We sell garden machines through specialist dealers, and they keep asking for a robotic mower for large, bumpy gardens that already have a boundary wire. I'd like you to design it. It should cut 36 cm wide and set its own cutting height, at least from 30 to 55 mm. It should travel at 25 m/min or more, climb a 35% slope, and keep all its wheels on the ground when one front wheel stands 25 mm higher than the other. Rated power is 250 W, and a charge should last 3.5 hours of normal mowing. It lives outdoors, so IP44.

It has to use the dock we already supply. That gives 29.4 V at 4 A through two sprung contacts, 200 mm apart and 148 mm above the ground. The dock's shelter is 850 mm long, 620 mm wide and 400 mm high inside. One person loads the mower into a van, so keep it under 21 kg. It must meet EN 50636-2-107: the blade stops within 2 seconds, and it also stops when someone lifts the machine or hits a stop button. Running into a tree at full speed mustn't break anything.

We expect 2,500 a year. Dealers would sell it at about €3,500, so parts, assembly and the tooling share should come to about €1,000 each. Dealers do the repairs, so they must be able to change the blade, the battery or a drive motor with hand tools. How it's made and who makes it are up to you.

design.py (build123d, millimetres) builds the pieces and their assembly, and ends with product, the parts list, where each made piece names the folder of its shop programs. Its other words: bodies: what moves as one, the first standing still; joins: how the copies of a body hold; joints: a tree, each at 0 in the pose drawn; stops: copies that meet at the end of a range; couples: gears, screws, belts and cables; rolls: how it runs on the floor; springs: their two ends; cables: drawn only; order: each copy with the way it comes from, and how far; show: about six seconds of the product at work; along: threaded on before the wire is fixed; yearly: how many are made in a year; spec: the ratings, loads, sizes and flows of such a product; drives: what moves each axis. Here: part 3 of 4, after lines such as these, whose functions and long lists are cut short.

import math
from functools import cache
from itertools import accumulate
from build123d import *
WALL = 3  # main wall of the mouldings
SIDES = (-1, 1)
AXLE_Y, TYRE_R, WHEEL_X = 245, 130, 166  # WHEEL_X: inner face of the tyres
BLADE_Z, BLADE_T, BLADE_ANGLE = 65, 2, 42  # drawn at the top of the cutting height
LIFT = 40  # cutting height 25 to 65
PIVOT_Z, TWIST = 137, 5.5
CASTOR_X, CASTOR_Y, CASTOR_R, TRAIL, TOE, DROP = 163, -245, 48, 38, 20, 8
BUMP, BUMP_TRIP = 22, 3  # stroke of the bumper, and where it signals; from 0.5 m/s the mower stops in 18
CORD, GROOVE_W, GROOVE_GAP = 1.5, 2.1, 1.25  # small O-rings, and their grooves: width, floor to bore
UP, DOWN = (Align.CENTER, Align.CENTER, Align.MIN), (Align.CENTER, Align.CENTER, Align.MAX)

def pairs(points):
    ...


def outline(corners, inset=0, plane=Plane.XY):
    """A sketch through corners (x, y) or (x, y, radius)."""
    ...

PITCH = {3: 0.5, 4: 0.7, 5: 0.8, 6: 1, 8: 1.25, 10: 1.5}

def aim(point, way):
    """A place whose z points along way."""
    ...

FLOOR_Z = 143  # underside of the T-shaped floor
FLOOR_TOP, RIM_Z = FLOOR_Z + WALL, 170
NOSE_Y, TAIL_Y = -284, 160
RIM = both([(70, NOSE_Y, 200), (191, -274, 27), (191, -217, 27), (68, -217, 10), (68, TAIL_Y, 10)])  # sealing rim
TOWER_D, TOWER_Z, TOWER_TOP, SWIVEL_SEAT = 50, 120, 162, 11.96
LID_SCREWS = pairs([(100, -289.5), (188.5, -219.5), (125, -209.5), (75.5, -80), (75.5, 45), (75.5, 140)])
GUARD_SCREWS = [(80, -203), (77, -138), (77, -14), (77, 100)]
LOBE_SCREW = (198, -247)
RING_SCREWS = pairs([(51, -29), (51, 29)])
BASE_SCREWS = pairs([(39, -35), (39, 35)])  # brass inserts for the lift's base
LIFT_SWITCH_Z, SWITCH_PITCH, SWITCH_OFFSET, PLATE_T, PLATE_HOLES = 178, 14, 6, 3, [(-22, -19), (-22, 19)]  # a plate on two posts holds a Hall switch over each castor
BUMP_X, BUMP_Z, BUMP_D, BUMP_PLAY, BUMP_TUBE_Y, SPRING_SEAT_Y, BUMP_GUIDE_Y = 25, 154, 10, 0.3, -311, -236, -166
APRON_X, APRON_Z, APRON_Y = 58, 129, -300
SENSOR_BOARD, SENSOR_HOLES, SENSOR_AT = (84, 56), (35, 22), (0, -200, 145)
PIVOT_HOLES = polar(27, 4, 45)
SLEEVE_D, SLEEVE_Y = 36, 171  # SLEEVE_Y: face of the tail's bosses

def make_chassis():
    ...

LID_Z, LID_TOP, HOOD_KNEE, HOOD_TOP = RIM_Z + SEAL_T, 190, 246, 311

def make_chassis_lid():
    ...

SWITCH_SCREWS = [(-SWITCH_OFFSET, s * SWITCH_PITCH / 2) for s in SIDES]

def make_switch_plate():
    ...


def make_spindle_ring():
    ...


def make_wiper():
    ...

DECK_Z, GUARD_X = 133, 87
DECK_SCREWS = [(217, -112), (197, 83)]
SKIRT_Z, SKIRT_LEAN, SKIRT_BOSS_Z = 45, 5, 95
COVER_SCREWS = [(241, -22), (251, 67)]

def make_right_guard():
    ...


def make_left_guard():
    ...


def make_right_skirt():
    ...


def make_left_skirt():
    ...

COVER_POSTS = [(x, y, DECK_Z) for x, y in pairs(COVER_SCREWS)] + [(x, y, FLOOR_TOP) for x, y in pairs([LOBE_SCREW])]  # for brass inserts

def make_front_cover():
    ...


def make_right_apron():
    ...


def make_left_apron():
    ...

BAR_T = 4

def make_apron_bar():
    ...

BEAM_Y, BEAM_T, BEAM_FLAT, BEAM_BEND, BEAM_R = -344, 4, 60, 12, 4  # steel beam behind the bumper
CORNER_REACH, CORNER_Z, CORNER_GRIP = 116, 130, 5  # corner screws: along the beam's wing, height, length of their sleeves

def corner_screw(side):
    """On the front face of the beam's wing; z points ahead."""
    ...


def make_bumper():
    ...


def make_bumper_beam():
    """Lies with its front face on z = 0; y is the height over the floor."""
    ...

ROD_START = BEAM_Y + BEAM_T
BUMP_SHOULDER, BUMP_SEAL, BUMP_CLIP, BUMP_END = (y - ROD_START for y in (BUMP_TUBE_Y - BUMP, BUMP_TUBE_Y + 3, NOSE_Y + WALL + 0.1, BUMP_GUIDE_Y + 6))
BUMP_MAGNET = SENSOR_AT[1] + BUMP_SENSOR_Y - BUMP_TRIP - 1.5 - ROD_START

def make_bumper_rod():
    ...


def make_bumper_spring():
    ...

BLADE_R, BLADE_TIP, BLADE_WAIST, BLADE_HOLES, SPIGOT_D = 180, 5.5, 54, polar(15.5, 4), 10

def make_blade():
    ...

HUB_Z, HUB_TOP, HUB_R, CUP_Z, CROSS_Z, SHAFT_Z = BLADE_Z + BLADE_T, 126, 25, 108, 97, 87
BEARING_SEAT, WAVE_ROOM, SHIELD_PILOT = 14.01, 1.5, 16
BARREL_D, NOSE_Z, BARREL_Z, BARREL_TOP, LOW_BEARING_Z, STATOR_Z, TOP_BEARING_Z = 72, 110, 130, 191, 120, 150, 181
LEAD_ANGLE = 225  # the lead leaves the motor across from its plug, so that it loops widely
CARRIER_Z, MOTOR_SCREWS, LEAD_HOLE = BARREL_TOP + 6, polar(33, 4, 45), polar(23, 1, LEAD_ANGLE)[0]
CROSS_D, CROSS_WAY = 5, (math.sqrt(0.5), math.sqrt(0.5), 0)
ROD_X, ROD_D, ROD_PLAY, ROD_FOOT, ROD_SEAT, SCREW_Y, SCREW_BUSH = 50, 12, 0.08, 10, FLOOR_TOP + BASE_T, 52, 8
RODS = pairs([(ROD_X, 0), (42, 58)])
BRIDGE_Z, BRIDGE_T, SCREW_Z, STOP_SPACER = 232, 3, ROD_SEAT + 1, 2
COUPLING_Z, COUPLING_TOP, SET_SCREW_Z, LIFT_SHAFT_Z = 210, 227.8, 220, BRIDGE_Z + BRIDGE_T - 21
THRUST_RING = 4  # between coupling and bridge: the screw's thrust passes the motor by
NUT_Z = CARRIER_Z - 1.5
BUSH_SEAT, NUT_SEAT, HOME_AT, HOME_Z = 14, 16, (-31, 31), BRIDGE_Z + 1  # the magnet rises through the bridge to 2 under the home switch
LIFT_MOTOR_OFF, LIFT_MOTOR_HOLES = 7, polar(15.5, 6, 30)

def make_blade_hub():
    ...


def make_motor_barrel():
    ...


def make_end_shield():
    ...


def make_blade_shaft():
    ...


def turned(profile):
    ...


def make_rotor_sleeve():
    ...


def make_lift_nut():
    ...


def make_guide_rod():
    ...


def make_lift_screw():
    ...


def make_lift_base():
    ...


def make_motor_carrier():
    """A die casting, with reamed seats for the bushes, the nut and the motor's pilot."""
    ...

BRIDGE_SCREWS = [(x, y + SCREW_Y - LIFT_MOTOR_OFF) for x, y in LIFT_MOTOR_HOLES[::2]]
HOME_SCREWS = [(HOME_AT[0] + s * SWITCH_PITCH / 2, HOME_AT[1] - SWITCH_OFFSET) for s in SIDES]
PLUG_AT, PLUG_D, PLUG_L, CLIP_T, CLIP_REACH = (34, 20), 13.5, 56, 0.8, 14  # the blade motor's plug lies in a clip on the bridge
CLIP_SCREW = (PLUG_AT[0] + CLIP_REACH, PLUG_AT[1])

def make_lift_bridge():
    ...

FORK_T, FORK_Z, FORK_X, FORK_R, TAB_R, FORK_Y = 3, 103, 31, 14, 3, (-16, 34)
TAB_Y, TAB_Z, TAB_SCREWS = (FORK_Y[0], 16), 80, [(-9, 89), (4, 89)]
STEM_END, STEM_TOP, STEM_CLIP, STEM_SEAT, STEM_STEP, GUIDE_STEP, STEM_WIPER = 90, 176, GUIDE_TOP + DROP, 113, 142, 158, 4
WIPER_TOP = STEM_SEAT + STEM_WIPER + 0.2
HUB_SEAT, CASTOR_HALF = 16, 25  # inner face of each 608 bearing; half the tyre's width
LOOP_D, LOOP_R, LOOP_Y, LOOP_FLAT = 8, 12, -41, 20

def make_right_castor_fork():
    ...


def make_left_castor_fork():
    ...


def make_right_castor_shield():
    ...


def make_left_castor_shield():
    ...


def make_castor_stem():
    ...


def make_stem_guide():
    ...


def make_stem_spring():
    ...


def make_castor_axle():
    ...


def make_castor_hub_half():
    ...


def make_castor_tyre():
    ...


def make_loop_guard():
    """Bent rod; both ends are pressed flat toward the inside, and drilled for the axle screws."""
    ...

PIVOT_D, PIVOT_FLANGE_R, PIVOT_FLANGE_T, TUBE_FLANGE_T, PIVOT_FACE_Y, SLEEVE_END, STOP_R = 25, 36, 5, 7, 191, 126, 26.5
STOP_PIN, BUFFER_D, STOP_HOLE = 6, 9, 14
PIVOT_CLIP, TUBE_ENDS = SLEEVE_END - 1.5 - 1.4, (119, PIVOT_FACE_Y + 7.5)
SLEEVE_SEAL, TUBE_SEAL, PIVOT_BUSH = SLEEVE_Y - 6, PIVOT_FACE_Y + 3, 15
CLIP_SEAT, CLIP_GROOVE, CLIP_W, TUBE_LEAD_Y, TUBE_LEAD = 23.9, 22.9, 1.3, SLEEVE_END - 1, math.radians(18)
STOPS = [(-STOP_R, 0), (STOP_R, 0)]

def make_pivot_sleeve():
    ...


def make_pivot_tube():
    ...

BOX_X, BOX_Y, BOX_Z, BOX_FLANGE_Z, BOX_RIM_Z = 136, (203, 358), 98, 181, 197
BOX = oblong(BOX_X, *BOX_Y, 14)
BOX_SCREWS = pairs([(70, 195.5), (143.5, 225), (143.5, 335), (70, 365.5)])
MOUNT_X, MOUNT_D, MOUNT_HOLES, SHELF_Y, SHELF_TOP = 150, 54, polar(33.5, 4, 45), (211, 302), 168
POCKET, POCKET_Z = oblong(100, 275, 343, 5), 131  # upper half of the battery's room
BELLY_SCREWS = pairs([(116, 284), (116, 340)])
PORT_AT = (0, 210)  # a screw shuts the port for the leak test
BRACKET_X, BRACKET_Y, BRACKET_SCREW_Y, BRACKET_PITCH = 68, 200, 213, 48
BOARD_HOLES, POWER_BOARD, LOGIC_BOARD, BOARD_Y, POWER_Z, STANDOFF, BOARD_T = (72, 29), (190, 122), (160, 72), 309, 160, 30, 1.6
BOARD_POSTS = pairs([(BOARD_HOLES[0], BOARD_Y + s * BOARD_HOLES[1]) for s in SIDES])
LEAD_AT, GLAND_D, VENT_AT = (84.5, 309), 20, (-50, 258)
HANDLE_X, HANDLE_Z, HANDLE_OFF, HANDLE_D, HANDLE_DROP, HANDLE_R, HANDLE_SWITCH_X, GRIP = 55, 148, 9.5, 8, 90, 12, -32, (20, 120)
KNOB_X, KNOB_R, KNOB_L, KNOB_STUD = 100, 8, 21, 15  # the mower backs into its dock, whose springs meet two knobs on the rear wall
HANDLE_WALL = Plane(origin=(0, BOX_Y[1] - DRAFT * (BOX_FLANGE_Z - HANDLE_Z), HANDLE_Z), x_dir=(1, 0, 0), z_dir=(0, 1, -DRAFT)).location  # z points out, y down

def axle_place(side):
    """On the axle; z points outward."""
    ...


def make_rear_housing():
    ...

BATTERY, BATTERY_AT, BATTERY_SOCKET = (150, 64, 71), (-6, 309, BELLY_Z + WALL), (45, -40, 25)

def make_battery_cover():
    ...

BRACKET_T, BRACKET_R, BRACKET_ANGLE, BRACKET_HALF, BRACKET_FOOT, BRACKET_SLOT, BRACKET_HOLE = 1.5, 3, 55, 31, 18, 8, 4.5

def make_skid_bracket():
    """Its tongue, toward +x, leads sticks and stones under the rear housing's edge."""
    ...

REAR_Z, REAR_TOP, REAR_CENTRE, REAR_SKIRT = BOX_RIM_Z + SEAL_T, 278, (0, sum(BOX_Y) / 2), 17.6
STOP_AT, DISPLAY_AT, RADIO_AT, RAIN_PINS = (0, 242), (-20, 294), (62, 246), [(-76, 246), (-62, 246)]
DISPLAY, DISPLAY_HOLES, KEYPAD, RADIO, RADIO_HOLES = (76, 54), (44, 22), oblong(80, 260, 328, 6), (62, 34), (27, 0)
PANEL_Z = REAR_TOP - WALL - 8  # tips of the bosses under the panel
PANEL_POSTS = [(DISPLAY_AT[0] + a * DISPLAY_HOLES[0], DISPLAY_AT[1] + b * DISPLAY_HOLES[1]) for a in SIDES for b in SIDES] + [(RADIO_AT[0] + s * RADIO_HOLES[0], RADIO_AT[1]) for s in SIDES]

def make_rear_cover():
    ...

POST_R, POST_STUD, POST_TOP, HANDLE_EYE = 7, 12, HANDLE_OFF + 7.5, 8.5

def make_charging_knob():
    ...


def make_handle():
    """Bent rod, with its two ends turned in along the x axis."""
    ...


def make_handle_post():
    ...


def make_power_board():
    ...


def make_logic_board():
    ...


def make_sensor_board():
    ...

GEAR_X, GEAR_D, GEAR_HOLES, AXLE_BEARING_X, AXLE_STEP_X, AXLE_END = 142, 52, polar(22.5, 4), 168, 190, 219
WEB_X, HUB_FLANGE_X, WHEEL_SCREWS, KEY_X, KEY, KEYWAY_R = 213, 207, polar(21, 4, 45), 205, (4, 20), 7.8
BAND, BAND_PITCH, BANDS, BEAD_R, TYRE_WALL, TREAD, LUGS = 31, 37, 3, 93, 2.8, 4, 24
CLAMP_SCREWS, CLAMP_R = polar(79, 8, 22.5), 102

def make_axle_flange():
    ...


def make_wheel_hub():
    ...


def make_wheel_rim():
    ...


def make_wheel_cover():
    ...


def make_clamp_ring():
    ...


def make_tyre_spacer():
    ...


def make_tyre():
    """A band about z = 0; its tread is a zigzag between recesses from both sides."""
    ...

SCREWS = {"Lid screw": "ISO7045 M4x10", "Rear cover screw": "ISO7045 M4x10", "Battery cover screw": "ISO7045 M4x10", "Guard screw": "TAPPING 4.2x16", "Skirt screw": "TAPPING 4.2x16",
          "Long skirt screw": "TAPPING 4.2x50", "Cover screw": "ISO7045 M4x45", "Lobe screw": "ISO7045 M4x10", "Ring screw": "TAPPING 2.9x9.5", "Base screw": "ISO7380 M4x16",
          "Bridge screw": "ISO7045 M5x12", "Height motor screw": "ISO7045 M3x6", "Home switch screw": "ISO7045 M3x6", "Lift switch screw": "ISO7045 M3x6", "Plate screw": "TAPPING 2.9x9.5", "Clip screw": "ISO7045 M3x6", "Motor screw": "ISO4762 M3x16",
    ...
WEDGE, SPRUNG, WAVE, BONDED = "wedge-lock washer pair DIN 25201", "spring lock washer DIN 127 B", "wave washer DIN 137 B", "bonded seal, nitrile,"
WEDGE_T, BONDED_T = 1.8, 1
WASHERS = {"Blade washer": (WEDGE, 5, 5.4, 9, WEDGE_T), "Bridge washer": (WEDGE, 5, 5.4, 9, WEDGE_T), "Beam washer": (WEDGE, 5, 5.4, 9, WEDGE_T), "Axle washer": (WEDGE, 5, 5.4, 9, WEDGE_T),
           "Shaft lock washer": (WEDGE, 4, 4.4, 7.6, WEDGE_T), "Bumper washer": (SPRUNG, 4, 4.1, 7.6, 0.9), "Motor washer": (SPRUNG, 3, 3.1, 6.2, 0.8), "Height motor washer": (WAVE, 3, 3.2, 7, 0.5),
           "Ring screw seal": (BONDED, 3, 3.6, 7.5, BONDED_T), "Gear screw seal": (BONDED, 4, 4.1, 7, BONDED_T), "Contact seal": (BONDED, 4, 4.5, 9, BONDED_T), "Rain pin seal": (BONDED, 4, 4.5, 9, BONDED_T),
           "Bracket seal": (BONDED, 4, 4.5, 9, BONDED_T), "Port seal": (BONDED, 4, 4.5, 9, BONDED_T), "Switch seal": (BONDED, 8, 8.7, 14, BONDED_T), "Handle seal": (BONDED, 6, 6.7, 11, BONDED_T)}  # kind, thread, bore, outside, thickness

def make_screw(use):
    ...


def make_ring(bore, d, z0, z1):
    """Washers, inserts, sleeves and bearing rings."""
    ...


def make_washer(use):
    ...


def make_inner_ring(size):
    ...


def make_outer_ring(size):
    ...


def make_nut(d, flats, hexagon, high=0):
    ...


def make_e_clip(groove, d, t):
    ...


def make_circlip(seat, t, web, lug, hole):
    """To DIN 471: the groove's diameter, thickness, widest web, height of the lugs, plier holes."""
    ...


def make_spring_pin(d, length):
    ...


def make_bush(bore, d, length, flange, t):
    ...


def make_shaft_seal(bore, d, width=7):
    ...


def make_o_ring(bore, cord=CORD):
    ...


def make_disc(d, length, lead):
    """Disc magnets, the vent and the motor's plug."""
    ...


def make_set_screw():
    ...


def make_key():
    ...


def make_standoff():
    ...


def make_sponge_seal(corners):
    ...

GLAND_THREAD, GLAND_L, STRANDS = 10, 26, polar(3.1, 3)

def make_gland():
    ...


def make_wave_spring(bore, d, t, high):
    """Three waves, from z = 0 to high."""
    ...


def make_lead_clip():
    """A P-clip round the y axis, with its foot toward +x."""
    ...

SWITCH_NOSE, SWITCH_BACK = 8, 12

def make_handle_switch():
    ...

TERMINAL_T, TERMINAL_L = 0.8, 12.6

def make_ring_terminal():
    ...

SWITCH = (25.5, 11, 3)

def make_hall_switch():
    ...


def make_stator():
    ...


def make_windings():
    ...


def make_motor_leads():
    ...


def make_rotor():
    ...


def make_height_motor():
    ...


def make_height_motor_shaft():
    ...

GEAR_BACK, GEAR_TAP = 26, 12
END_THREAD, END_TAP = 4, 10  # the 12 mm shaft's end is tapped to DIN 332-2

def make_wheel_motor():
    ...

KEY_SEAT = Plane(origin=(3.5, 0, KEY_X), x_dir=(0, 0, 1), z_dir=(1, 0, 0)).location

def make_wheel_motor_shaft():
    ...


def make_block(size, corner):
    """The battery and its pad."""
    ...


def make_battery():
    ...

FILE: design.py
def make_module(holes, board, below, above):
    """Display and radio: a board under z = 0 with its parts on both sides."""
    with BuildPart() as module:
        Box(*board, BOARD_T, align=DOWN)
        Box(*above, align=UP)
        with Locations((0, 0, -BOARD_T)):
            Box(*below, align=DOWN)
        with Locations(*holes):
            Hole(1.6)
    return module.part


KEYPAD_T = 0.6


def make_keypad():
    with BuildPart() as keypad:
        extrude(outline(KEYPAD), KEYPAD_T, dir=(0, 0, 1))
        with Locations((46, DISPLAY_AT[1], KEYPAD_T)):
            with GridLocations(22, 19, 2, 3):
                Cone(7, 6, 0.6, align=UP)
    return keypad.part


STOP_TRAVEL, STOP_DEEP = 5, 47


def make_stop_body():
    return turned([(0, -13), (11, -13), (11, 0), (14.75, 0), (14.75, 11, 1.2), (9.17, 11), (9.17, 5), (0, 5)])


def make_stop_head():
    return turned([(0, 10.2), (9.02, 10.2), (9.02, 20), (20, 20, 1.5), (20, 39, 9.5), (0, 39)])


def make_stop_nut():
    with BuildPart() as nut:
        add(make_ring(22, 29, -8, -2))
        with PolarLocations(14.5, 12):
            Cylinder(1.45, 16, mode=Mode.SUBTRACT)
    return nut.part


def make_stop_contacts():
    with BuildPart() as contacts:
        with Locations((0, 0, -13)):
            Box(29.5, 29.5, 6, align=DOWN)
        with Locations((0, 0, -STOP_DEEP)):
            with GridLocations(10, 0, 2, 1):
                Box(9.7, 38, STOP_DEEP - 19, align=UP)
            with GridLocations(10, 28, 2, 2):
                Cylinder(3.25, 1, align=UP, mode=Mode.SUBTRACT)
    return contacts.part


# ---------------------------------------------------------------- places
ABOVE, BELOW, AHEAD, BEHIND = (0, 0, 1), (0, 0, -1), (0, -1, 0), (0, 1, 0)
FLIP = Rot(Y=180)
PIVOT = Pos(Z=PIVOT_Z) * Rot(X=-90)
SPINDLE = Rot(Z=BLADE_ANGLE)
AXLES = [axle_place(s) for s in SIDES]
CASTORS = [Pos(s * CASTOR_X, CASTOR_Y) * Rot(Z=s * TOE) for s in SIDES]
CASTOR_AXLES = [castor * Pos(0, TRAIL, CASTOR_R) * Rot(Y=90 * s) for castor, s in zip(CASTORS, SIDES)]  # z points outward
BUMPER_RODS = [Pos(s * BUMP_X, ROD_START, BUMP_Z) * Rot(X=-90) for s in SIDES]
LIFT_MOTOR = Pos(0, SCREW_Y, BRIDGE_Z + BRIDGE_T) * FLIP
LIFT_SWITCHES = [Pos(s * (CASTOR_X - SWITCH_OFFSET), CASTOR_Y, LIFT_SWITCH_Z) * Rot(Z=-90 * s) for s in SIDES]
HOME_SWITCH = Pos(HOME_AT[0], HOME_AT[1] - SWITCH_OFFSET, BRIDGE_Z + BRIDGE_T)
STATOR = Pos(Z=STATOR_Z) * Rot(Z=LEAD_ANGLE - 180)
STOP = Pos(*STOP_AT, REAR_TOP)
SWITCH_PLATES = [Pos(s * CASTOR_X, CASTOR_Y, LIFT_SWITCH_Z - PLATE_T) * Rot(Z=90 - 90 * s) for s in SIDES]
LEAD_PLUG = Pos(*PLUG_AT, BRIDGE_Z + BRIDGE_T + CLIP_T + PLUG_D / 2)
BRACKET_SCREWS = pairs([(BRACKET_X + s * BRACKET_PITCH / 2, BRACKET_SCREW_Y) for s in SIDES])
INSIDE_WALL, PLAIN_NUT = Pos(Z=-WALL - 0.06) * FLIP, 3.2  # each terminal lies between two nuts, so that no plastic is in its clamp
KNOBS = [HANDLE_WALL * Pos(X=s * KNOB_X) for s in SIDES]
CONTACT_TERMINALS = [knob * INSIDE_WALL * Pos(Z=BONDED_T + PLAIN_NUT) * Rot(Z=-90) for knob in KNOBS]
HANDLE_AXIS, SWITCH_HOLE = HANDLE_WALL * Pos(Z=HANDLE_OFF), HANDLE_WALL * Pos(X=HANDLE_SWITCH_X)
HANDLE_SWITCH = SWITCH_HOLE * INSIDE_WALL * Pos(Z=BONDED_T) * FLIP
GLAND = Pos(*LEAD_AT, POCKET_Z) * FLIP * Rot(Z=90)
RAIN_TERMINALS = [Pos(x, y, REAR_TOP - WALL) * Rot(Z=90) * Rot(X=180) for x, y in RAIN_PINS]
HANDLE_POSTS = [HANDLE_WALL * Pos(X=s * HANDLE_X) for s in SIDES]
LOGIC_Z = POWER_Z + BOARD_T + STANDOFF


def at(points, z=0, turn=Location()):
    return [Pos(x, y, z) * turn for x, y in points]


def on(frames, places):
    return [frame * place for frame in frames for place in places]


def faces(z):
    """Two places, z from the middle, that look away from each other."""
    return [FLIP * Pos(Z=z), Pos(Z=z)]


SEATS = {  # where the washer under a screw's head or a nut lies
    "Blade washer": on([SPINDLE], at(BLADE_HOLES, BLADE_Z, FLIP)), "Bridge washer": at(RODS, BRIDGE_Z + BRIDGE_T), "Beam washer": on(BUMPER_RODS, [Pos(Z=-BEAM_T) * FLIP]),
    "Axle washer": on(CASTOR_AXLES, faces(FORK_X + FORK_T + 0.4 * LOOP_D)), "Shaft lock washer": on(AXLES, [Pos(Z=AXLE_END + 4)]), "Bumper washer": [corner_screw(s) * Pos(Z=CORNER_GRIP + 1) for s in SIDES],
    "Motor washer": at(MOTOR_SCREWS, CARRIER_Z + WALL), "Height motor washer": at(BRIDGE_SCREWS, BRIDGE_Z, FLIP), "Ring screw seal": at(RING_SCREWS, FLOOR_TOP), "Gear screw seal": on(AXLES, at(GEAR_HOLES, GEAR_X + 20)),
    "Bracket seal": at(BRACKET_SCREWS, BOX_Z + WALL), "Port seal": at([PORT_AT], BOX_Z, FLIP), "Contact seal": on(KNOBS, [INSIDE_WALL]), "Rain pin seal": at(RAIN_PINS, REAR_TOP), "Switch seal": [SWITCH_HOLE * INSIDE_WALL], "Handle seal": on(HANDLE_POSTS, [INSIDE_WALL])}


def over(washer):
    return on(SEATS[washer], [Pos(Z=WASHERS[washer][-1])])


if __name__ == "__main__":
    magnet, insert, nut = make_disc(5, 3, 0.15), make_ring(4, 5, -8, 0), make_nut(4, 7, 3.2, 5)
    assembly = Compound(children=[
        Location() * make_rear_housing(),  # Rear housing-1
        *[p * insert for p in at(BOX_SCREWS, REAR_Z)],  # Rear cover insert
        *[p * insert for p in at(BELLY_SCREWS, BOX_Z, FLIP)],  # Battery cover insert
        SEATS["Port seal"][0] * insert,  # Port insert-1
        SEATS["Port seal"][0] * make_washer("Port seal"),  # Port seal-1
        over("Port seal")[0] * make_screw("Port screw"),  # Port screw-1
        *[p * make_ring(3, 4, -6, 0) for p in at(BOARD_POSTS, POWER_Z)],  # Board insert
        PIVOT * make_pivot_tube(),  # Pivot tube-1
        *[p * make_spring_pin(STOP_PIN, 20) for p in on([PIVOT], at(STOPS, PIVOT_FACE_Y, FLIP))],  # Stop pin
        *[p * make_ring(STOP_PIN, BUFFER_D, 0, PIVOT_FLANGE_T) for p in on([PIVOT], at(STOPS, SLEEVE_Y + 0.5))],  # Stop buffer
        *[p * make_screw("Pivot screw") for p in on([PIVOT], at(PIVOT_HOLES, PIVOT_FACE_Y - TUBE_FLANGE_T, FLIP))],  # Pivot screw
        PIVOT * Pos(Z=TUBE_SEAL + GROOVE_W / 2) * make_o_ring(22),  # Tube O-ring-1
        *[p * make_bush(16, 18, 12, 24, 1) for p in on([PIVOT], [Pos(Z=TUBE_ENDS[0]) * FLIP, Pos(Z=TUBE_ENDS[1])])],  # Cable bush
        PIVOT * Pos(Z=PIVOT_CLIP + 0.05) * make_circlip(CLIP_GROOVE, 1.2, 3, 4.4, 2),  # Pivot circlip-1
        *[p * make_skid_bracket() for p in at(pairs([(BRACKET_X, BRACKET_Y)]), BOX_Z - BRACKET_T, Rot(Z=-90))],  # Skid bracket
        *[p * make_screw("Bracket screw") for p in at(BRACKET_SCREWS, BOX_Z - BRACKET_T, FLIP)],  # Bracket screw
        *[p * make_washer("Bracket seal") for p in SEATS["Bracket seal"]],  # Bracket seal
        *[p * nut for p in over("Bracket seal")],  # Bracket nut
        *[p * make_charging_knob() for p in KNOBS],  # Charging knob
        *[p * make_washer("Contact seal") for p in SEATS["Contact seal"]],  # Contact seal
        *[p * make_nut(4, 7, PLAIN_NUT) for p in over("Contact seal")],  # Terminal nut
        *[p * make_ring_terminal() for p in CONTACT_TERMINALS],  # Contact terminal
        *[p * nut for p in on(CONTACT_TERMINALS, [Pos(Z=TERMINAL_T)])],  # Contact nut
        HANDLE_SWITCH * make_handle_switch(),  # Handle switch-1
        *[p * make_washer("Switch seal") for p in SEATS["Switch seal"]],  # Switch seal
        SWITCH_HOLE * make_nut(8, 13, 4),  # Switch nut-1
        HANDLE_AXIS * make_handle(),  # Handle-1
        HANDLE_AXIS * Pos(HANDLE_SWITCH_X, 0, -3) * magnet,  # Handle magnet-1
        HANDLE_AXIS * aim((0, HANDLE_DROP, 0), (1, 0, 0)) * make_ring(HANDLE_D, GRIP[0], -GRIP[1] / 2, GRIP[1] / 2),  # Handle grip-1
        *[p * make_handle_post() for p in HANDLE_POSTS],  # Handle post
        *[p * make_washer("Handle seal") for p in SEATS["Handle seal"]],  # Handle seal
        *[p * make_nut(6, 10, 5.2, 7) for p in over("Handle seal")],  # Handle nut
        Pos(*VENT_AT, BOX_Z) * FLIP * make_disc(19, 0.5, 0.1),  # Vent-1
        GLAND * make_gland(),  # Gland-1
        Pos(*LEAD_AT, POCKET_Z + WALL) * make_nut(GLAND_D, 26, 6),  # Gland nut-1
        *[p * make_axle_flange() for p in AXLES],  # Axle flange
        *[p * make_outer_ring("6002") for p in on(AXLES, [Pos(Z=AXLE_BEARING_X)])],  # Axle bearing
        *[p * make_inner_ring("6002") for p in on(AXLES, [Pos(Z=AXLE_BEARING_X)])],  # Axle bearing race
        *[p * make_shaft_seal(15, 26) for p in on(AXLES, [Pos(Z=AXLE_BEARING_X + 18.4) * FLIP])],  # Axle seal
        *[p * make_o_ring(50, 2) for p in on(AXLES, [Pos(Z=GEAR_X + 3.85)])],  # Flange O-ring
        *[p * make_wheel_motor() for p in AXLES],  # Wheel motor
        *[p * make_wheel_motor_shaft() for p in AXLES],  # Wheel motor shaft
        *[p * make_washer("Gear screw seal") for p in SEATS["Gear screw seal"]],  # Gear screw seal
        *[p * make_screw("Gear screw") for p in over("Gear screw seal")],  # Gear screw
        *[p * make_screw("Flange screw") for p in on(AXLES, at(MOUNT_HOLES, MOUNT_X + 6))],  # Flange screw
        *[p * make_key() for p in on(AXLES, [KEY_SEAT])],  # Key
        *[p * make_wheel_hub() for p in AXLES],  # Wheel hub
        *[p * make_wheel_rim() for p in AXLES],  # Wheel rim
        *[p * make_wheel_cover() for p in AXLES],  # Wheel cover
        *[p * make_screw("Wheel screw") for p in on(AXLES, at(WHEEL_SCREWS, WEB_X + 2 * WALL))],  # Wheel screw
        *[p * make_nut(5, 8, 4.7, 6.2) for p in on(AXLES, at(WHEEL_SCREWS, HUB_FLANGE_X, FLIP))],  # Wheel nut
        *[p * make_tyre() for p in on(AXLES, [Pos(Z=WHEEL_X + BAND / 2 + k * BAND_PITCH) * Rot(X=180 * (k == BANDS - 1)) for k in range(BANDS)])],  # Tyre
        *[p * make_tyre_spacer() for p in on(AXLES, [Pos(Z=WHEEL_X + BAND + k * BAND_PITCH) for k in range(BANDS - 1)])],  # Tyre spacer
        *[p * make_clamp_ring() for p in on(AXLES, [Pos(Z=WHEEL_X)])],  # Clamp ring
        *[p * make_screw("Clamp screw") for p in on(AXLES, at(CLAMP_SCREWS, WHEEL_X - WALL, FLIP))],  # Clamp screw
        *[p * make_ring(4.3, 17, 0, 3) for p in on(AXLES, [Pos(Z=AXLE_END + 1)])],  # Shaft washer
        *[p * make_washer("Shaft lock washer") for p in SEATS["Shaft lock washer"]],  # Shaft lock washer
        *[p * make_screw("Shaft screw") for p in over("Shaft lock washer")],  # Shaft screw
        Pos(0, BOARD_Y, POWER_Z) * make_power_board(),  # Power board-1
        *[p * make_standoff() for p in at(BOARD_POSTS, POWER_Z + BOARD_T)],  # Standoff
        Pos(0, BOARD_Y, LOGIC_Z) * make_logic_board(),  # Logic board-1
        *[p * make_screw("Board screw") for p in at(BOARD_POSTS, LOGIC_Z + BOARD_T)],  # Board screw
        Pos(Z=REAR_Z) * make_sponge_seal(BOX),  # Rear seal-1
        Location() * make_rear_cover(),  # Rear cover-1
        *[p * make_screw("Rear cover screw") for p in at(BOX_SCREWS, REAR_Z + WALL)],  # Rear cover screw
        Pos(*DISPLAY_AT, PANEL_Z) * make_module(pairs([(DISPLAY_HOLES[0], s * DISPLAY_HOLES[1]) for s in SIDES]), (96, 54), (50, 30, 5), (*DISPLAY, REAR_TOP - PANEL_Z - 0.2)),  # Display-1

        Pos(*RADIO_AT, PANEL_Z) * make_module(pairs([RADIO_HOLES]), RADIO, (36, 26, 4), (25, 25, 5)),  # Radio module-1
        *[p * make_screw("Panel screw") for p in at(PANEL_POSTS, PANEL_Z - BOARD_T, FLIP)],  # Panel screw
        Pos(Z=REAR_TOP) * make_keypad(),  # Keypad-1
        STOP * make_stop_body(),  # Stop button body-1
        STOP * make_stop_head(),  # Stop button-1
        STOP * Pos(Z=2 - WALL) * make_stop_nut(),  # Stop button nut-1
        STOP * make_stop_contacts(),  # Stop contacts-1
        *[p * make_washer("Rain pin seal") for p in SEATS["Rain pin seal"]],  # Rain pin seal
        *[p * make_screw("Rain pin") for p in over("Rain pin seal")],  # Rain pin
        *[p * make_ring_terminal() for p in RAIN_TERMINALS],  # Rain terminal
        *[p * nut for p in at(RAIN_PINS, REAR_TOP - WALL - TERMINAL_T, FLIP)],  # Rain nut
        Location() * make_battery_cover(),  # Battery cover-1
        Pos(*BATTERY_AT) * make_battery(),  # Battery-1
        Pos(*BATTERY_AT) * Pos(Z=BATTERY[2]) * make_block((120, 40, 4.5), 2),  # Battery pad-1
        *[p * make_screw("Battery cover screw") for p in at(BELLY_SCREWS, BOX_Z - WALL, FLIP)],  # Battery cover screw

        Location() * make_chassis(),  # Chassis-1
        *[p * insert for p in at(LID_SCREWS, LID_Z)],  # Lid insert
        PIVOT * make_pivot_sleeve(),  # Pivot sleeve-1
        *[p * make_bush(25, 28, PIVOT_BUSH + 1.5, 35, 1.5) for p in on([PIVOT], [Pos(Z=SLEEVE_END) * FLIP, Pos(Z=SLEEVE_Y + PIVOT_FLANGE_T)])],  # Pivot bush
        PIVOT * Pos(Z=SLEEVE_SEAL + GROOVE_W / 2) * make_o_ring(33),  # Sleeve O-ring-1
        PIVOT * Pos(Z=SLEEVE_END + PIVOT_BUSH + 1.1) * make_o_ring(24.5, 2),  # Pivot O-ring-1
        *[p * make_screw("Sleeve screw") for p in on([PIVOT], at(PIVOT_HOLES, SLEEVE_Y + PIVOT_FLANGE_T))],  # Sleeve screw
        *[p * insert for p in at(BASE_SCREWS, FLOOR_TOP)],  # Base insert
        Pos(Z=FLOOR_TOP) * make_lift_base(),  # Lift base-1
        *[p * make_screw("Base screw") for p in at(BASE_SCREWS, ROD_SEAT)],  # Base screw
        *[p * make_guide_rod() for p in at(RODS)],  # Guide rod
        *[p * make_ring(12.2, 18, 0, STOP_SPACER) for p in at(RODS[:2], ROD_SEAT)],  # Stop spacer
        Pos(0, SCREW_Y, SCREW_Z - 1) * make_bush(6, 8, 6, 12, 1),  # Lift screw bush-1
        Pos(Z=FLOOR_Z) * make_wiper(),  # Wiper-1
        Location() * make_spindle_ring(),  # Spindle ring-1
        *[p * make_washer("Ring screw seal") for p in SEATS["Ring screw seal"]],  # Ring screw seal
        *[p * make_screw("Ring screw") for p in over("Ring screw seal")],  # Ring screw
        Pos(Z=BRIDGE_Z) * make_lift_bridge(),  # Lift bridge-1
        *[p * make_washer("Bridge washer") for p in SEATS["Bridge washer"]],  # Bridge washer
        *[p * make_screw("Bridge screw") for p in over("Bridge washer")],  # Bridge screw
        LIFT_MOTOR * make_height_motor(),  # Height motor-1
        LIFT_MOTOR * make_height_motor_shaft(),  # Height motor shaft-1
        *[p * make_washer("Height motor washer") for p in SEATS["Height motor washer"]],  # Height motor washer
        *[p * make_screw("Height motor screw") for p in over("Height motor washer")],  # Height motor screw
        HOME_SWITCH * make_hall_switch(),  # Home switch-1
        *[p * make_screw("Home switch screw") for p in at(HOME_SCREWS, BRIDGE_Z + BRIDGE_T + SWITCH[2])],  # Home switch screw
        LEAD_PLUG * Rot(X=-90) * Pos(Z=-PLUG_L / 2) * make_disc(PLUG_D, PLUG_L, 2),  # Blade lead plug-1
        LEAD_PLUG * make_lead_clip(),  # Lead clip-1
        Pos(*CLIP_SCREW, BRIDGE_Z + BRIDGE_T + 2 * CLIP_T) * make_screw("Clip screw"),  # Clip screw-1
        Pos(0, SCREW_Y) * make_lift_screw(),  # Lift screw-1
        Pos(0, SCREW_Y + 7.5, SET_SCREW_Z) * Rot(X=-90) * make_set_screw(),  # Set screw-1
        Pos(0, SCREW_Y, COUPLING_TOP) * make_ring(12.2, 18, 0, THRUST_RING),  # Thrust ring-1
        Location() * make_motor_carrier(),  # Motor carrier-1
        *[p * make_bush(ROD_D, BUSH_SEAT, 12, 20, 1) for p in at(RODS[:2], CARRIER_Z, FLIP) + at(RODS[:2], BRIDGE_Z - 1)],  # Guide bush
        Pos(0, SCREW_Y) * make_lift_nut(),  # Lift nut-1
        Pos(*HOME_AT, HOME_Z - 3) * magnet,  # Home magnet-1
        Location() * make_motor_barrel(),  # Motor barrel-1
        Location() * make_end_shield(),  # End shield-1
        *[p * make_washer("Motor washer") for p in SEATS["Motor washer"]],  # Motor washer
        *[p * make_screw("Motor screw") for p in over("Motor washer")],  # Motor screw
        Pos(*LEAD_HOLE, CARRIER_Z + WALL) * make_bush(7, 9, 12, 13, 1.5),  # Lead grommet-1
        Pos(Z=NOSE_Z + 0.6) * make_shaft_seal(12, 22),  # Blade seal-1
        *[Pos(Z=z) * make_outer_ring("6001") for z in (LOW_BEARING_Z, TOP_BEARING_Z)],  # Blade bearing
        *[Pos(Z=z) * make_inner_ring("6001") for z in (LOW_BEARING_Z, TOP_BEARING_Z)],  # Blade bearing race
        Pos(Z=TOP_BEARING_Z + 7.9) * make_wave_spring(21, 27.5, 0.3, WAVE_ROOM + 0.2),  # Wave spring-1
        STATOR * make_stator(),  # Blade stator-1
        STATOR * make_windings(),  # Blade windings-1
        STATOR * make_motor_leads(),  # Blade motor leads-1
        STATOR * make_rotor(),  # Blade rotor-1
        SPINDLE * make_rotor_sleeve(),  # Rotor sleeve-1
        SPINDLE * make_blade_shaft(),  # Blade shaft-1
        SPINDLE * make_blade_hub(),  # Blade hub-1
        SPINDLE * aim((0, 0, CROSS_Z), CROSS_WAY) * Pos(Z=-20) * make_spring_pin(CROSS_D, 40),  # Cross pin-1
        SPINDLE * Pos(Z=BLADE_Z) * make_blade(),  # Blade-1
        *[p * make_washer("Blade washer") for p in SEATS["Blade washer"]],  # Blade washer
        *[p * make_screw("Blade screw") for p in over("Blade washer")],  # Blade screw
        Pos(*SENSOR_AT) * make_sensor_board(),  # Sensor board-1
        *[p * make_screw("Sensor board screw") for p in on([Pos(*SENSOR_AT)], at(pairs([(SENSOR_HOLES[0], s * SENSOR_HOLES[1]) for s in SIDES]), BOARD_T))],  # Sensor board screw
        Pos(Z=LID_Z) * make_sponge_seal(RIM),  # Lid seal-1
        Location() * make_chassis_lid(),  # Chassis lid-1
        *[p * make_hall_switch() for p in LIFT_SWITCHES],  # Lift switch
        *[p * make_screw("Lift switch screw") for p in on(SWITCH_PLATES, at(SWITCH_SCREWS, PLATE_T + SWITCH[2]))],  # Lift switch screw
        *[p * make_switch_plate() for p in SWITCH_PLATES],  # Switch plate
        *[p * make_screw("Plate screw") for p in on(SWITCH_PLATES, at(PLATE_HOLES, PLATE_T))],  # Plate screw
        *[p * make_screw("Lid screw") for p in at(LID_SCREWS, LID_Z + WALL)],  # Lid screw
        Location() * make_left_guard(),  # Left guard-1
        Location() * make_right_guard(),  # Right guard-1
        *[p * make_screw("Guard screw") for p in at(pairs(GUARD_SCREWS), FLOOR_Z, FLIP)],  # Guard screw
        Location() * make_left_skirt(),  # Left skirt-1
        Location() * make_right_skirt(),  # Right skirt-1
        *[p * make_screw("Skirt screw") for p in at(pairs(DECK_SCREWS[:1]), DECK_Z - WALL, FLIP)],  # Skirt screw
        *[p * make_screw("Long skirt screw") for p in at(pairs(DECK_SCREWS[1:]), SKIRT_BOSS_Z, FLIP)],  # Long skirt screw
        Location() * make_front_cover(),  # Front cover-1
        *[Pos(*p) * FLIP * insert for p in COVER_POSTS],  # Front cover insert
        *[p * make_screw("Cover screw") for p in at(pairs(COVER_SCREWS), SKIRT_BOSS_Z, FLIP)],  # Cover screw
        *[p * make_screw("Lobe screw") for p in at(pairs([LOBE_SCREW]), FLOOR_Z, FLIP)],  # Lobe screw
        Location() * make_left_apron(),  # Left apron-1
        Location() * make_right_apron(),  # Right apron-1
        Pos(0, APRON_Y) * Rot(X=90) * make_apron_bar(),  # Apron bar-1
        *[Pos(s * APRON_X, APRON_Y - BAR_T, APRON_Z) * Rot(X=90) * make_screw("Apron screw") for s in SIDES],  # Apron screw
        *[p * make_bumper_rod() for p in BUMPER_RODS],  # Bumper rod
        *[p * magnet for p in on(BUMPER_RODS, [Pos(Z=BUMP_MAGNET)])],  # Bumper magnet
        *[p * make_o_ring(8) for p in on(BUMPER_RODS, [Pos(Z=BUMP_SEAL + GROOVE_W / 2)])],  # Rod O-ring
        *[p * make_e_clip(8, 16, 1) for p in on(BUMPER_RODS, [Pos(Z=BUMP_CLIP) * Rot(Z=90)])],  # Bumper clip
        *[p * make_bumper_spring() for p in on(BUMPER_RODS, [Pos(Z=BUMP_CLIP + 1)])],  # Bumper spring
        Pos(0, BEAM_Y) * Rot(Z=180) * Rot(X=90) * make_bumper_beam(),  # Bumper beam-1
        *[p * make_washer("Beam washer") for p in SEATS["Beam washer"]],  # Beam washer
        *[p * make_screw("Beam screw") for p in over("Beam washer")],  # Beam screw
        Location() * make_bumper(),  # Bumper-1
        *[corner_screw(s) * Pos(Z=CORNER_GRIP) * make_bush(4.3, 6, CORNER_GRIP + 1, 10, 1) for s in SIDES],  # Bumper sleeve
        *[p * make_washer("Bumper washer") for p in SEATS["Bumper washer"]],  # Bumper washer
        *[p * make_screw("Bumper screw") for p in over("Bumper washer")],  # Bumper screw

        *[p * make_outer_ring("6901") for p in on(CASTORS, [Pos(Z=TOWER_Z), Pos(Z=TOWER_TOP - 6)])],  # Swivel bearing
        *[p * make_inner_ring("6901") for p in on(CASTORS, [Pos(Z=TOWER_Z), Pos(Z=TOWER_TOP - 6)])],  # Swivel bearing race
        *[p * make_stem_guide() for p in CASTORS],  # Stem guide
        *[p * make_circlip(11.5, 1, 1.8, 3.3, 1.7) for p in on(CASTORS, [Pos(Z=TOWER_TOP + 0.15)])],  # Guide circlip
        *[p * make_shaft_seal(10, 16, STEM_WIPER) for p in on(CASTORS, [Pos(Z=WIPER_TOP) * FLIP])],  # Stem wiper
        *[p * make_stem_spring() for p in on(CASTORS, [Pos(Z=STEM_STEP)])],  # Stem spring
        *[p * make_castor_stem() for p in CASTORS],  # Castor stem
        *[p * magnet for p in on(CASTORS, [Pos(Z=STEM_TOP - 3)])],  # Stem magnet
        *[p * make_e_clip(7, 14, 0.9) for p in on(at(pairs([(CASTOR_X, CASTOR_Y)]), STEM_CLIP), [Rot(Z=90)])],  # Stem clip
        *[p * make_ring(8.4, 16, 0, 1.6) for p in on(CASTORS, [Pos(Z=FORK_Z) * FLIP])],  # Stem washer
        *[p * make_nut(8, 13, 6.8, 9.2) for p in on(CASTORS, [Pos(Z=FORK_Z - 1.6) * FLIP])],  # Stem nut
        CASTORS[0] * make_left_castor_fork(),  # Left castor fork-1
        CASTORS[1] * make_right_castor_fork(),  # Right castor fork-1
        CASTORS[0] * make_left_castor_shield(),  # Left castor shield-1
        CASTORS[1] * make_right_castor_shield(),  # Right castor shield-1
        *[castor * Pos(-s * (FORK_X + WALL), y, z) * Rot(Y=-90 * s) * make_screw("Shield screw") for castor, s in zip(CASTORS, SIDES) for y, z in TAB_SCREWS],  # Shield screw
        *[castor * Pos(-s * (FORK_X - FORK_T), y, z) * Rot(Y=90 * s) * nut for castor, s in zip(CASTORS, SIDES) for y, z in TAB_SCREWS],  # Shield nut
        *[p * make_castor_axle() for p in CASTOR_AXLES],  # Castor axle
        *[p * make_castor_hub_half() for p in on(CASTOR_AXLES, faces(0))],  # Castor hub half
        *[p * make_castor_tyre() for p in CASTOR_AXLES],  # Castor tyre
        *[p * make_outer_ring("608") for p in on(CASTOR_AXLES, faces(HUB_SEAT))],  # Castor bearing
        *[p * make_inner_ring("608") for p in on(CASTOR_AXLES, faces(HUB_SEAT))],  # Castor bearing race
        *[p * make_ring(8.1, 12, 0, 8) for p in on(CASTOR_AXLES, faces(FORK_X - 8))],  # Axle spacer
        *[p * make_loop_guard() for p in on(CASTORS, [Pos(Z=CASTOR_R)])],  # Loop guard
        *[p * make_washer("Axle washer") for p in SEATS["Axle washer"]],  # Axle washer
        *[p * make_screw("Axle screw") for p in over("Axle washer")],  # Axle screw
    ])


# ---------------------------------------------------------------- the product
def n(name, count=1, group=0):
    """Names of count copies; group 1 is the next count of them."""
    return [f"{name}-{group * count + k + 1}" for k in range(count)]


def one(*names, group=0):
    return [f"{name}-{group + 1}" for name in names]


def made(material, finish, *names):
    return {name: {"folder": name.lower().replace(" ", "_"), "material": material, "finish": finish} for name in names}


def bought(what, *names, **words):
    return {name: {"bought": what, **words} for name in names}


def thread(male, d, z0, z1, x=0, y=0, pitch=None):
    return {"male": male, "d": d, "pitch": pitch or PITCH[d], "from": [x, y, z0], "to": [x, y, z1]}


def put(copies, way=None, travel=None, **words):
    return {"put": copies, **({"from": list(way), "travel": travel} if way else {}), **words}


def spot(place, x=0, y=0, z=0):
    return list((place * Pos(x, y, z)).position)


def heading(place, sign=1):
    return list(Plane(place).z_dir * sign)


def cable(d, finish, *points):
    """Points (body, x, y, z); the first and the last also give the way that the cable runs there."""
    through = []
    for k, (body, *rest) in enumerate(points):
        before, here, after = (Vector(*points[min(max(i, 0), len(points) - 1)][1:4]) for i in (k - 1, k, k + 1))
        way = Vector(rest[3]) if len(rest) > 3 else ((here - before).normalized() + (after - here).normalized()).normalized()
        through.append([body, list(here), list(way)])
    return {"d": d, "finish": finish, "through": through}


BLACK, BLUE, GREY, BRIGHT = "#1b1c1b plastic", "#1b3444 plastic", "#3c3d3f plastic", "stainless steel"
BLADE_MOTOR = "frameless brushless motor 60 x 10, bore 33, wound for 24 V, 150 W, 0.5 N m at 2800 rpm, Hall sensors"
WHEEL_MOTOR = "brushless planetary gear motor 52 mm, 24 V 45 W, 90:1, 37 rpm, 6 N m, Hall encoder"
HEIGHT_MOTOR = "gear motor 37 mm, 24 V, 100 rpm, 0.35 N m, encoder"
STOP_BUTTON = "emergency stop button 22 mm, 40 mm head, twist release, 2 NC"
HALL = "5 V, with lead, unipolar: on above 36 mT, off below 15 mT"  # a broken lead reads as off, which stops the blade
PLASTIC_BUSH = {"material": "filled pa6 with solid lubricant", "finish": "dark grey plastic"}
RUBBER = {"material": "rubber", "finish": "black rubber"}
PIECES = {
    **made("PA6-GF30", BLACK, "Chassis", "Rear housing", "Left castor shield", "Right castor shield", "Castor hub half", "Wheel rim", "Clamp ring"),
    **made("ASA", BLACK, "Chassis lid", "Spindle ring", "Left guard", "Right guard", "Left skirt", "Right skirt", "Left apron", "Right apron", "Apron bar", "Battery cover", "Rear cover", "Tyre spacer", "Wheel cover"),
    **made("ASA", BLUE, "Front cover"),
    **made("ASA", GREY, "Bumper"),
    **made("rubber EPDM", "black rubber", "Tyre", "Wiper"),
    **made("aluminium A380", "aluminium", "Motor carrier"),
    **made("stainless steel 420", BRIGHT, "Blade shaft"),
    **made("rubber EPDM", "dark grey rubber", "Castor tyre"),
    **made("stainless spring steel 301", BRIGHT, "Blade"),
    **made("stainless steel 304", BRIGHT, "Left castor fork", "Right castor fork", "Skid bracket", "Bumper beam", "Bumper spring", "Stem spring", "Handle"),
    **made("stainless steel 303", BRIGHT, "Charging knob", "Guide rod", "Lift screw", "Castor stem", "Castor axle", "Wheel hub", "Handle post"),
    **made("stainless steel 303", "blackened steel", "Bumper rod"),
    **made("aluminium 6061-T6", "aluminium", "End shield", "Rotor sleeve", "Lift bridge", "Lift base", "Switch plate"),
    **made("aluminium 6061-T6", "grey anodised", "Blade hub", "Axle flange"),
    **made("aluminium 6061-T6", "black anodised", "Motor barrel", "Pivot tube", "Pivot sleeve"),
    **made("brass C360", "brass", "Lift nut", "Stem guide"),
    **made("mild steel S235", "black paint", "Loop guard"),
    **made("FR4", "green", "Power board", "Logic board", "Sensor board"),
    **{use: {"bought": size, "finish": BRIGHT} for use, size in SCREWS.items()},
    **{use: {"bought": f"{kind} M{d}, {bore:g} x {outside:g} x {t:g}", "material": "stainless spring steel" if kind != BONDED else "stainless steel with a nitrile lip", "finish": BRIGHT, "grams": round(0.006 * (outside ** 2 - bore ** 2) * t, 2)}
       for use, (kind, d, bore, outside, t) in WASHERS.items()},
    **bought("INSERT M4x8", "Rear cover insert", "Battery cover insert", "Lid insert", "Front cover insert", "Base insert", "Port insert"),
    **bought("INSERT M3x6", "Board insert"),
    **bought("ISO10511 M4", "Contact nut", "Bracket nut", "Rain nut", "Shield nut"),
    **bought("ISO4032 M4", "Terminal nut"),
    **bought("ISO7040 M5", "Wheel nut"),
    **bought("ISO7040 M6", "Handle nut"),
    **bought("ISO7040 M8", "Stem nut"),
    **bought("ISO7089 M8", "Stem washer"),
    **bought("ISO4026 M4x5", "Set screw"),
    **bought("slotted spring pin ISO 8752 6 x 20, stainless", "Stop pin", material="stainless spring steel", finish=BRIGHT, grams=2.7),
    **bought("slotted spring pin ISO 8752 5 x 40, stainless", "Cross pin", material="stainless spring steel", finish=BRIGHT, grams=3.7),
    **bought("DIN6799 8", "Bumper clip"),
    **bought("DIN6799 7", "Stem clip"),
    **bought("ISO4035 M8", "Switch nut"),
    # Neodymium N38, marked on the south pole, which faces the switch (on the bumper rods: the rear). Each gives its switch 65 mT, and under 6 mT once it has left
    **bought("MAGNET 5x3", "Home magnet", "Bumper magnet", "Stem magnet", "Handle magnet"),
    **{f"{name} O-ring": {"bought": f"ORING {size}"} for name, size in (("Flange", "50x2"), ("Sleeve", "33x1.5"), ("Pivot", "24.5x2"), ("Tube", "22x1.5"), ("Rod", "8x1.5"))},
    **{name + ring: {"bought": f"BEARING {size} 2RS", "material": "bearing steel", "finish": "steel", "grams": round(share * grams, 1)}
       for name, size, grams in (("Castor bearing", 608, 12), ("Blade bearing", 6001, 22), ("Axle bearing", 6002, 30), ("Swivel bearing", 6901, 10)) for ring, share in (("", 0.7), (" race", 0.3))},
    **bought("flanged plain bush 16 x 18 x 12, flange 24, plastic", "Cable bush", grams=1.3, **PLASTIC_BUSH),
    **bought("rubber cable grommet 7 x 9 x 12, flange 13", "Lead grommet", grams=0.4, **RUBBER),
    **bought("flanged plain bush 25 x 28 x 16.5, flange 35, plastic", "Pivot bush", grams=3.74, **PLASTIC_BUSH),
    **bought("flanged plain bush 12 x 14 x 12, flange 20, plastic", "Guide bush", grams=0.95, **PLASTIC_BUSH),
    **bought("flanged plain bush 6 x 8 x 6, flange 12, plastic", "Lift screw bush", grams=0.28, **PLASTIC_BUSH),
    **bought("rotary shaft seal 12 x 22 x 7, type A, nbr", "Blade seal", grams=4.1, **RUBBER),
    **bought("rotary shaft seal 15 x 26 x 7, type A, nbr", "Axle seal", grams=5.5, **RUBBER),
    **bought("low-friction rod wiper 10 x 16 x 4, nbr", "Stem wiper", grams=0.6, **RUBBER),
    **bought("EPDM sleeve 8 x 20, cut to 120", "Handle grip", grams=36, **RUBBER),
    **bought("cable gland M20 x 1.5 with an insert for three wires of 3 to 5 mm", "Gland", material="PA6", finish="black plastic", grams=9, threads=[thread(True, GLAND_D, 0, -GLAND_THREAD, pitch=1.5)]),
    **bought("gland lock nut M20 x 1.5, 26 across flats", "Gland nut", material="PA6", finish="black plastic", grams=2, threads=[thread(False, GLAND_D, 0, 6, pitch=1.5)]),
    **bought("wave spring washer for a 28 mm bearing, 21 x 27.5 x 0.3, 3 high free, 60 N at 1.5", "Wave spring", material="spring steel", finish="blackened spring steel", grams=0.6, flexible=True),
    **bought("flanged compression sleeve 4.3 x 6 x 6, flange 10, stainless", "Bumper sleeve", material="stainless steel", finish=BRIGHT, grams=1),
    **bought("nylon spacer 12.2 x 18 x 2", "Stop spacer", material="PA6", finish="white plastic", grams=0.3),
    **bought("round keyed motor plug and socket, 13.5 mm, 3 x 25 A and 6 signal poles", "Blade lead plug", material="TPU, brass", finish="black rubber", grams=14),
    **bought("P-clip 13.5 x 12, stainless", "Lead clip", material="stainless steel", finish=BRIGHT, grams=5),
    **bought("polyurethane tube 6 x 9, 90 Shore A, cut to 5", "Stop buffer", material="TPU", finish="black rubber", grams=0.2),
    **bought("nylon spacer 12.2 x 18 x 4", "Thrust ring", material="PA6", finish="white plastic", grams=0.6),
    **bought("bearing spacer 8.1 x 12 x 8, stainless", "Axle spacer", material="stainless steel", finish=BRIGHT, grams=3.9),
    **bought("shaft circlip DIN 471 12 x 1, groove 11.5 x 1.1", "Guide circlip", material="spring steel", finish="blackened spring steel", grams=0.5, flexible=True),
    **bought("self-adhesive EPDM sponge strip 5 x 3, by the metre", "Lid seal", "Rear seal", material="foam", finish="black rubber"),
    **bought("self-adhesive foam pad 120 x 40 x 4.5", "Battery pad", material="foam", finish="black rubber"),
    **bought("self-adhesive vent membrane on a polyester ring, 19 mm", "Vent", material="PET", finish="white plastic", grams=0.1),
    **bought("shaft circlip DIN 471 24 x 1.2, groove 22.9 x 1.3", "Pivot circlip", material="spring steel", finish="blackened spring steel", grams=1.8, flexible=True),
    **bought("parallel key DIN6885 A 4 x 4 x 20, steel C45", "Key", material="steel C45", finish="bright steel", grams=2.4),
    **bought("shaft end washer 4.3 x 17 x 3, zinc steel", "Shaft washer", material="steel C45", finish="zinc steel", grams=5),
    **bought("male-female hexagon standoff M3 x 30 + 6, 5.5 across flats, brass", "Standoff", material="brass", finish="brass", grams=6.7, threads=[thread(True, 3, -0.75, -6), thread(False, 3, STANDOFF, STANDOFF - 6)]),
    **bought("bare crimp ring terminal M4, 1.5-2.5 mm2", "Contact terminal", "Rain terminal", material="copper, tinned", finish="tin", grams=0.7),
    **bought(f"Hall-effect switch 25.5 x 11 x 3, flange mount, {HALL}", "Home switch", "Lift switch", material="PBT", finish="black plastic", grams=4),
    **bought(f"Hall-effect switch in an M8 barrel, {HALL}", "Handle switch", material="stainless steel", finish=BRIGHT, grams=8, threads=[thread(True, 8, 0, SWITCH_NOSE)]),
    **bought(BLADE_MOTOR, "Blade stator", material="laminated silicon steel", finish="steel", grams=67.9),
    **bought(BLADE_MOTOR, "Blade windings", material="copper, potted", finish="copper", grams=70),
    **bought(BLADE_MOTOR, "Blade motor leads", material="copper wire in ptfe, glass-epoxy board", finish="green", grams=2.4),
    **bought(BLADE_MOTOR, "Blade rotor", material="steel ring with neodymium magnets", finish="nickel", grams=53.6),
    **bought(WHEEL_MOTOR, "Wheel motor", material="steel", finish="blackened steel", grams=1100, threads=[thread(False, 4, GEAR_X, GEAR_X - GEAR_TAP, x, y) for x, y in GEAR_HOLES]),
    **bought(WHEEL_MOTOR, "Wheel motor shaft", material="steel", finish="steel", grams=125, threads=[thread(False, END_THREAD, AXLE_END, AXLE_END - END_TAP)]),
    **bought(HEIGHT_MOTOR, "Height motor", material="steel", finish="zinc steel", grams=170, threads=[thread(False, 3, 0, -3, x, y - LIFT_MOTOR_OFF) for x, y in LIFT_MOTOR_HOLES]),
    **bought(HEIGHT_MOTOR, "Height motor shaft", material="steel", finish="steel", grams=7),
    **bought(STOP_BUTTON, "Stop button body", material="pa6", finish="black plastic", grams=14, threads=[thread(True, 22, -13, -0.5, pitch=1.5)]),
    **bought(STOP_BUTTON, "Stop button", material="pa6", finish="red plastic", grams=14),
    **bought(STOP_BUTTON, "Stop button nut", material="pa6", finish="grey plastic", grams=4, threads=[thread(False, 22, -8, -2, pitch=1.5)]),
    **bought(STOP_BUTTON, "Stop contacts", material="pa6", finish="grey plastic", grams=28),
    **bought("lithium-ion battery pack 7S3P, 25.9 V 10.35 Ah, 30 A (10 A cells), sealed, with protection board, thermistor and socket", "Battery", material="lithium cells in a case", finish="blue plastic", grams=1500),
    **bought("3.5 inch touch display module, serial, 5 V 1 W", "Display", material="glass, FR4", finish="black glass", grams=70),
    **bought("GNSS, LTE and Bluetooth module with antennas, serial, 5 V 2 W", "Radio module", material="FR4", finish="green", grams=30),
    **bought("self-adhesive membrane keypad, 6 keys, with display window", "Keypad", material="PET", finish="dark grey plastic", grams=8),
}
PIECES["Lift screw"]["threads"] = [thread(True, 10, SCREW_Z, COUPLING_Z - 3.5)]
PIECES["Handle post"]["threads"] = [thread(True, 6, -2, -POST_STUD)]
PIECES["Charging knob"]["threads"] = [thread(True, 4, -1.5, -KNOB_STUD)]
PIECES["Lift nut"]["threads"] = [thread(False, 10, NUT_Z, CARRIER_Z + 9.5)]
HANDS = list(enumerate(("left", "right")))

BODIES = {
    "frame": [],
    "deck": [*one("Chassis", "Pivot sleeve", "Sleeve O-ring", "Pivot O-ring", "Lift screw bush", "Wiper", "Spindle ring", "Lift base", "Lift bridge", "Blade lead plug", "Lead clip", "Clip screw", "Height motor", "Home switch", "Sensor board", "Lid seal", "Chassis lid", "Left guard", "Right guard",
                  "Left skirt", "Right skirt", "Front cover", "Left apron", "Right apron", "Apron bar"),
             *(c for name, count in {"Lid insert": 12, "Front cover insert": 6, "Lid screw": 12, "Pivot bush": 2, "Sleeve screw": 4, "Guide rod": 4, "Base insert": 4, "Base screw": 4, "Ring screw": 4, "Bridge screw": 4, "Height motor screw": 3, "Home switch screw": 2,
                                     "Sensor board screw": 4, "Lift switch": 2, "Lift switch screw": 4, "Guard screw": 8, "Skirt screw": 2, "Long skirt screw": 2, "Cover screw": 4, "Lobe screw": 2, "Apron screw": 2,
                                     "Swivel bearing": 4, "Bumper spring": 2, "Stop spacer": 2, "Switch plate": 2, "Plate screw": 4, "Ring screw seal": 4, "Bridge washer": 4, "Height motor washer": 3}.items() for c in n(name, count))],
    "lift screw": one("Lift screw", "Set screw", "Thrust ring", "Height motor shaft"),
    "carrier": [*one("Motor carrier", "Lift nut", "Home magnet", "Motor barrel", "End shield", "Wave spring", "Lead grommet", "Blade seal", "Blade stator", "Blade windings", "Blade motor leads"), *n("Guide bush", 4), *n("Motor washer", 4), *n("Motor screw", 4), *n("Blade bearing", 2)],
    "blade": [*one("Blade shaft", "Rotor sleeve", "Blade rotor", "Blade hub", "Cross pin", "Blade"), *n("Blade washer", 4), *n("Blade screw", 4), *n("Blade bearing race", 2)],
    "bumper": [*one("Bumper beam", "Bumper"), *(c for name in ("Bumper rod", "Bumper magnet", "Bumper clip", "Rod O-ring", "Beam washer", "Beam screw", "Bumper sleeve", "Bumper washer", "Bumper screw") for c in n(name, 2))],
    "handle": one("Handle", "Handle grip", "Handle magnet"),
    "stop button": one("Stop button"),
}
# The handle hangs on the rear wall; its range is where it swings free, just short of the wall and of the rear cover
# The stop button latches inside its unit, and is released by a twist; only its stroke is a joint
JOINTS = [
    {"name": "body twist", "type": "hinge", "on": "frame", "moves": "deck", "at": [0, SLEEVE_Y, PIVOT_Z], "axis": [0, 1, 0], "range": [-TWIST, TWIST], "lifted": True, "holds_by": "load"},
    {"name": "cutting height", "type": "slide", "on": "deck", "moves": "carrier", "at": [ROD_X, 0, CARRIER_Z], "axis": [0, 0, 1], "range": [-LIFT, 0]},
    {"name": "lift screw", "type": "hinge", "on": "deck", "moves": "lift screw", "at": [0, SCREW_Y, SCREW_Z], "axis": [0, 0, 1]},
    {"name": "blade", "type": "hinge", "on": "carrier", "moves": "blade", "at": [0, 0, STATOR_Z], "axis": [0, 0, 1]},
    {"name": "bumper", "type": "slide", "on": "deck", "moves": "bumper", "at": [BUMP_X, NOSE_Y, BUMP_Z], "axis": [0, 1, 0], "range": [0, BUMP]},
    {"name": "handle", "type": "hinge", "on": "frame", "moves": "handle", "at": spot(HANDLE_POSTS[1], z=HANDLE_OFF), "axis": [1, 0, 0], "range": [-5, 155], "slack": True},
    {"name": "stop button", "type": "slide", "on": "frame", "moves": "stop button", "at": spot(STOP, z=11), "axis": [0, 0, -1], "range": [0, STOP_TRAVEL], "holds_by": ["Stop button-1", "Stop button body-1"]},
]
STOP_LIST = [*({"joint": "body twist", "at": s * TWIST, "between": ["Pivot sleeve-1", "Stop buffer-1"]} for s in SIDES),
             {"joint": "cutting height", "at": 0, "between": ["Guide bush-3", "Lift bridge-1"]}, {"joint": "cutting height", "at": -LIFT, "between": ["Guide bush-1", "Stop spacer-1"]},
             {"joint": "bumper", "at": 0, "between": ["Bumper clip-1", "Chassis-1"]}, {"joint": "bumper", "at": BUMP, "between": ["Bumper rod-1", "Chassis-1"]}]
JOINS = [*([c, "Rear housing-1", "press"] for c in n("Rear cover insert", 8) + n("Battery cover insert", 4) + n("Board insert", 4) + n("Port insert")),
         *([c, "Chassis-1", "press"] for c in n("Lid insert", 12) + n("Base insert", 4) + n("Swivel bearing", 4)),
         *([c, "Lift base-1", "press"] for c in n("Guide rod", 4) + one("Lift screw bush")),
         *([c, "Motor carrier-1", "press"] for c in n("Guide bush", 4) + one("Lift nut", "Lead grommet")),
         *([c, "Front cover-1", "press"] for c in n("Front cover insert", 6)), *([c, "Pivot tube-1", "press"] for c in n("Cable bush", 2)),
         *([*one(a, b), how] for a, b, how in (
             ("Pivot circlip", "Pivot tube", "snap"), ("Vent", "Rear housing", "glue"), ("Rear seal", "Rear cover", "glue"), ("Lid seal", "Chassis lid", "glue"),
             ("Keypad", "Rear cover", "glue"), ("Battery pad", "Battery", "glue"), ("Home magnet", "Motor carrier", "glue"), ("Blade seal", "Motor barrel", "press"), ("Blade bearing", "Motor barrel", "glue"),
             ("Blade stator", "Motor barrel", "glue"), ("Blade rotor", "Rotor sleeve", "glue"), ("Rotor sleeve", "Blade shaft", "press"), ("Cross pin", "Blade hub", "press"),
             ("Handle magnet", "Handle", "glue"), ("Handle grip", "Handle", "glue"), ("Blade lead plug", "Lead clip", "clamp")))]

for k, hand in HANDS:
    castor, axle = CASTORS[k], CASTOR_AXLES[k]
    BODIES |= {
        f"{hand} wheel": [*one("Wheel motor shaft", "Axle bearing race", "Key", "Wheel hub", "Wheel rim", "Wheel cover", "Clamp ring", "Shaft washer", "Shaft lock washer", "Shaft screw", group=k),
                          *n("Wheel screw", 4, k), *n("Wheel nut", 4, k), *n("Tyre", BANDS, k), *n("Tyre spacer", BANDS - 1, k), *n("Clamp screw", 8, k)],
        f"{hand} swivel": one("Stem guide", "Guide circlip", "Stem wiper", "Stem spring", group=k) + n("Swivel bearing race", 2, k),
        f"{hand} castor": [*one("Castor stem", "Stem magnet", "Stem clip", "Stem washer", "Stem nut", "Castor axle", "Loop guard", group=k), *one(f"{hand.title()} castor fork", f"{hand.title()} castor shield"),
                           *(c for name in ("Shield screw", "Shield nut", "Axle washer", "Axle screw", "Axle spacer", "Castor bearing race") for c in n(name, 2, k))],
        f"{hand} castor wheel": [*n("Castor tyre", 1, k), *n("Castor hub half", 2, k), *n("Castor bearing", 2, k)]}
    JOINTS += [
        {"name": f"{hand} wheel", "type": "hinge", "on": "frame", "moves": f"{hand} wheel", "at": spot(AXLES[k], z=AXLE_BEARING_X), "axis": [1, 0, 0]},
        {"name": f"{hand} swivel", "type": "hinge", "on": "deck", "moves": f"{hand} swivel", "at": spot(castor, z=TOWER_Z), "axis": [0, 0, 1]},
        {"name": f"{hand} drop", "type": "slide", "on": f"{hand} swivel", "moves": f"{hand} castor", "at": spot(castor, z=TOWER_Z), "axis": [0, 0, -1], "range": [0, DROP], "lifted": True, "holds_by": "load"},
        {"name": f"{hand} castor wheel", "type": "hinge", "on": f"{hand} castor", "moves": f"{hand} castor wheel", "at": spot(axle), "axis": heading(axle, SIDES[k])}]
    STOP_LIST += [{"joint": f"{hand} drop", "at": z, "between": one(stop, "Stem guide", group=k)} for z, stop in ((0, "Castor stem"), (DROP, "Stem clip"))]
    JOINS += [*([*one(a, b, group=k), how] for a, b, how in (
                  ("Stop buffer", "Stop pin", "glue"), ("Stem wiper", "Stem guide", "press"), ("Axle bearing race", "Wheel motor shaft", "glue"), ("Axle seal", "Axle flange", "press"),
                  ("Bumper magnet", "Bumper rod", "glue"), ("Bumper clip", "Bumper rod", "snap"), ("Stem magnet", "Castor stem", "glue"), ("Stem clip", "Castor stem", "snap"), ("Guide circlip", "Stem guide", "snap"))),
              *([*n(a, 1, k), *n(b), "press"] for a, b in (("Stop pin", "Pivot tube"), ("Pivot bush", "Pivot sleeve"), ("Blade bearing race", "Blade shaft"))),
              *([tyre, *n("Wheel rim", 1, k), "press"] for tyre in n("Tyre", BANDS, k)),
              *([race, *n("Stem guide", 1, k), "press"] for race in n("Swivel bearing race", 2, k)),
              *([bearing, half, "press"] for bearing, half in zip(n("Castor bearing", 2, k), n("Castor hub half", 2, k))),
              *([*n("Castor tyre", 1, k), half, "glue"] for half in n("Castor hub half", 2, k)),
              [*n("Castor hub half", 2, k), "weld"]]
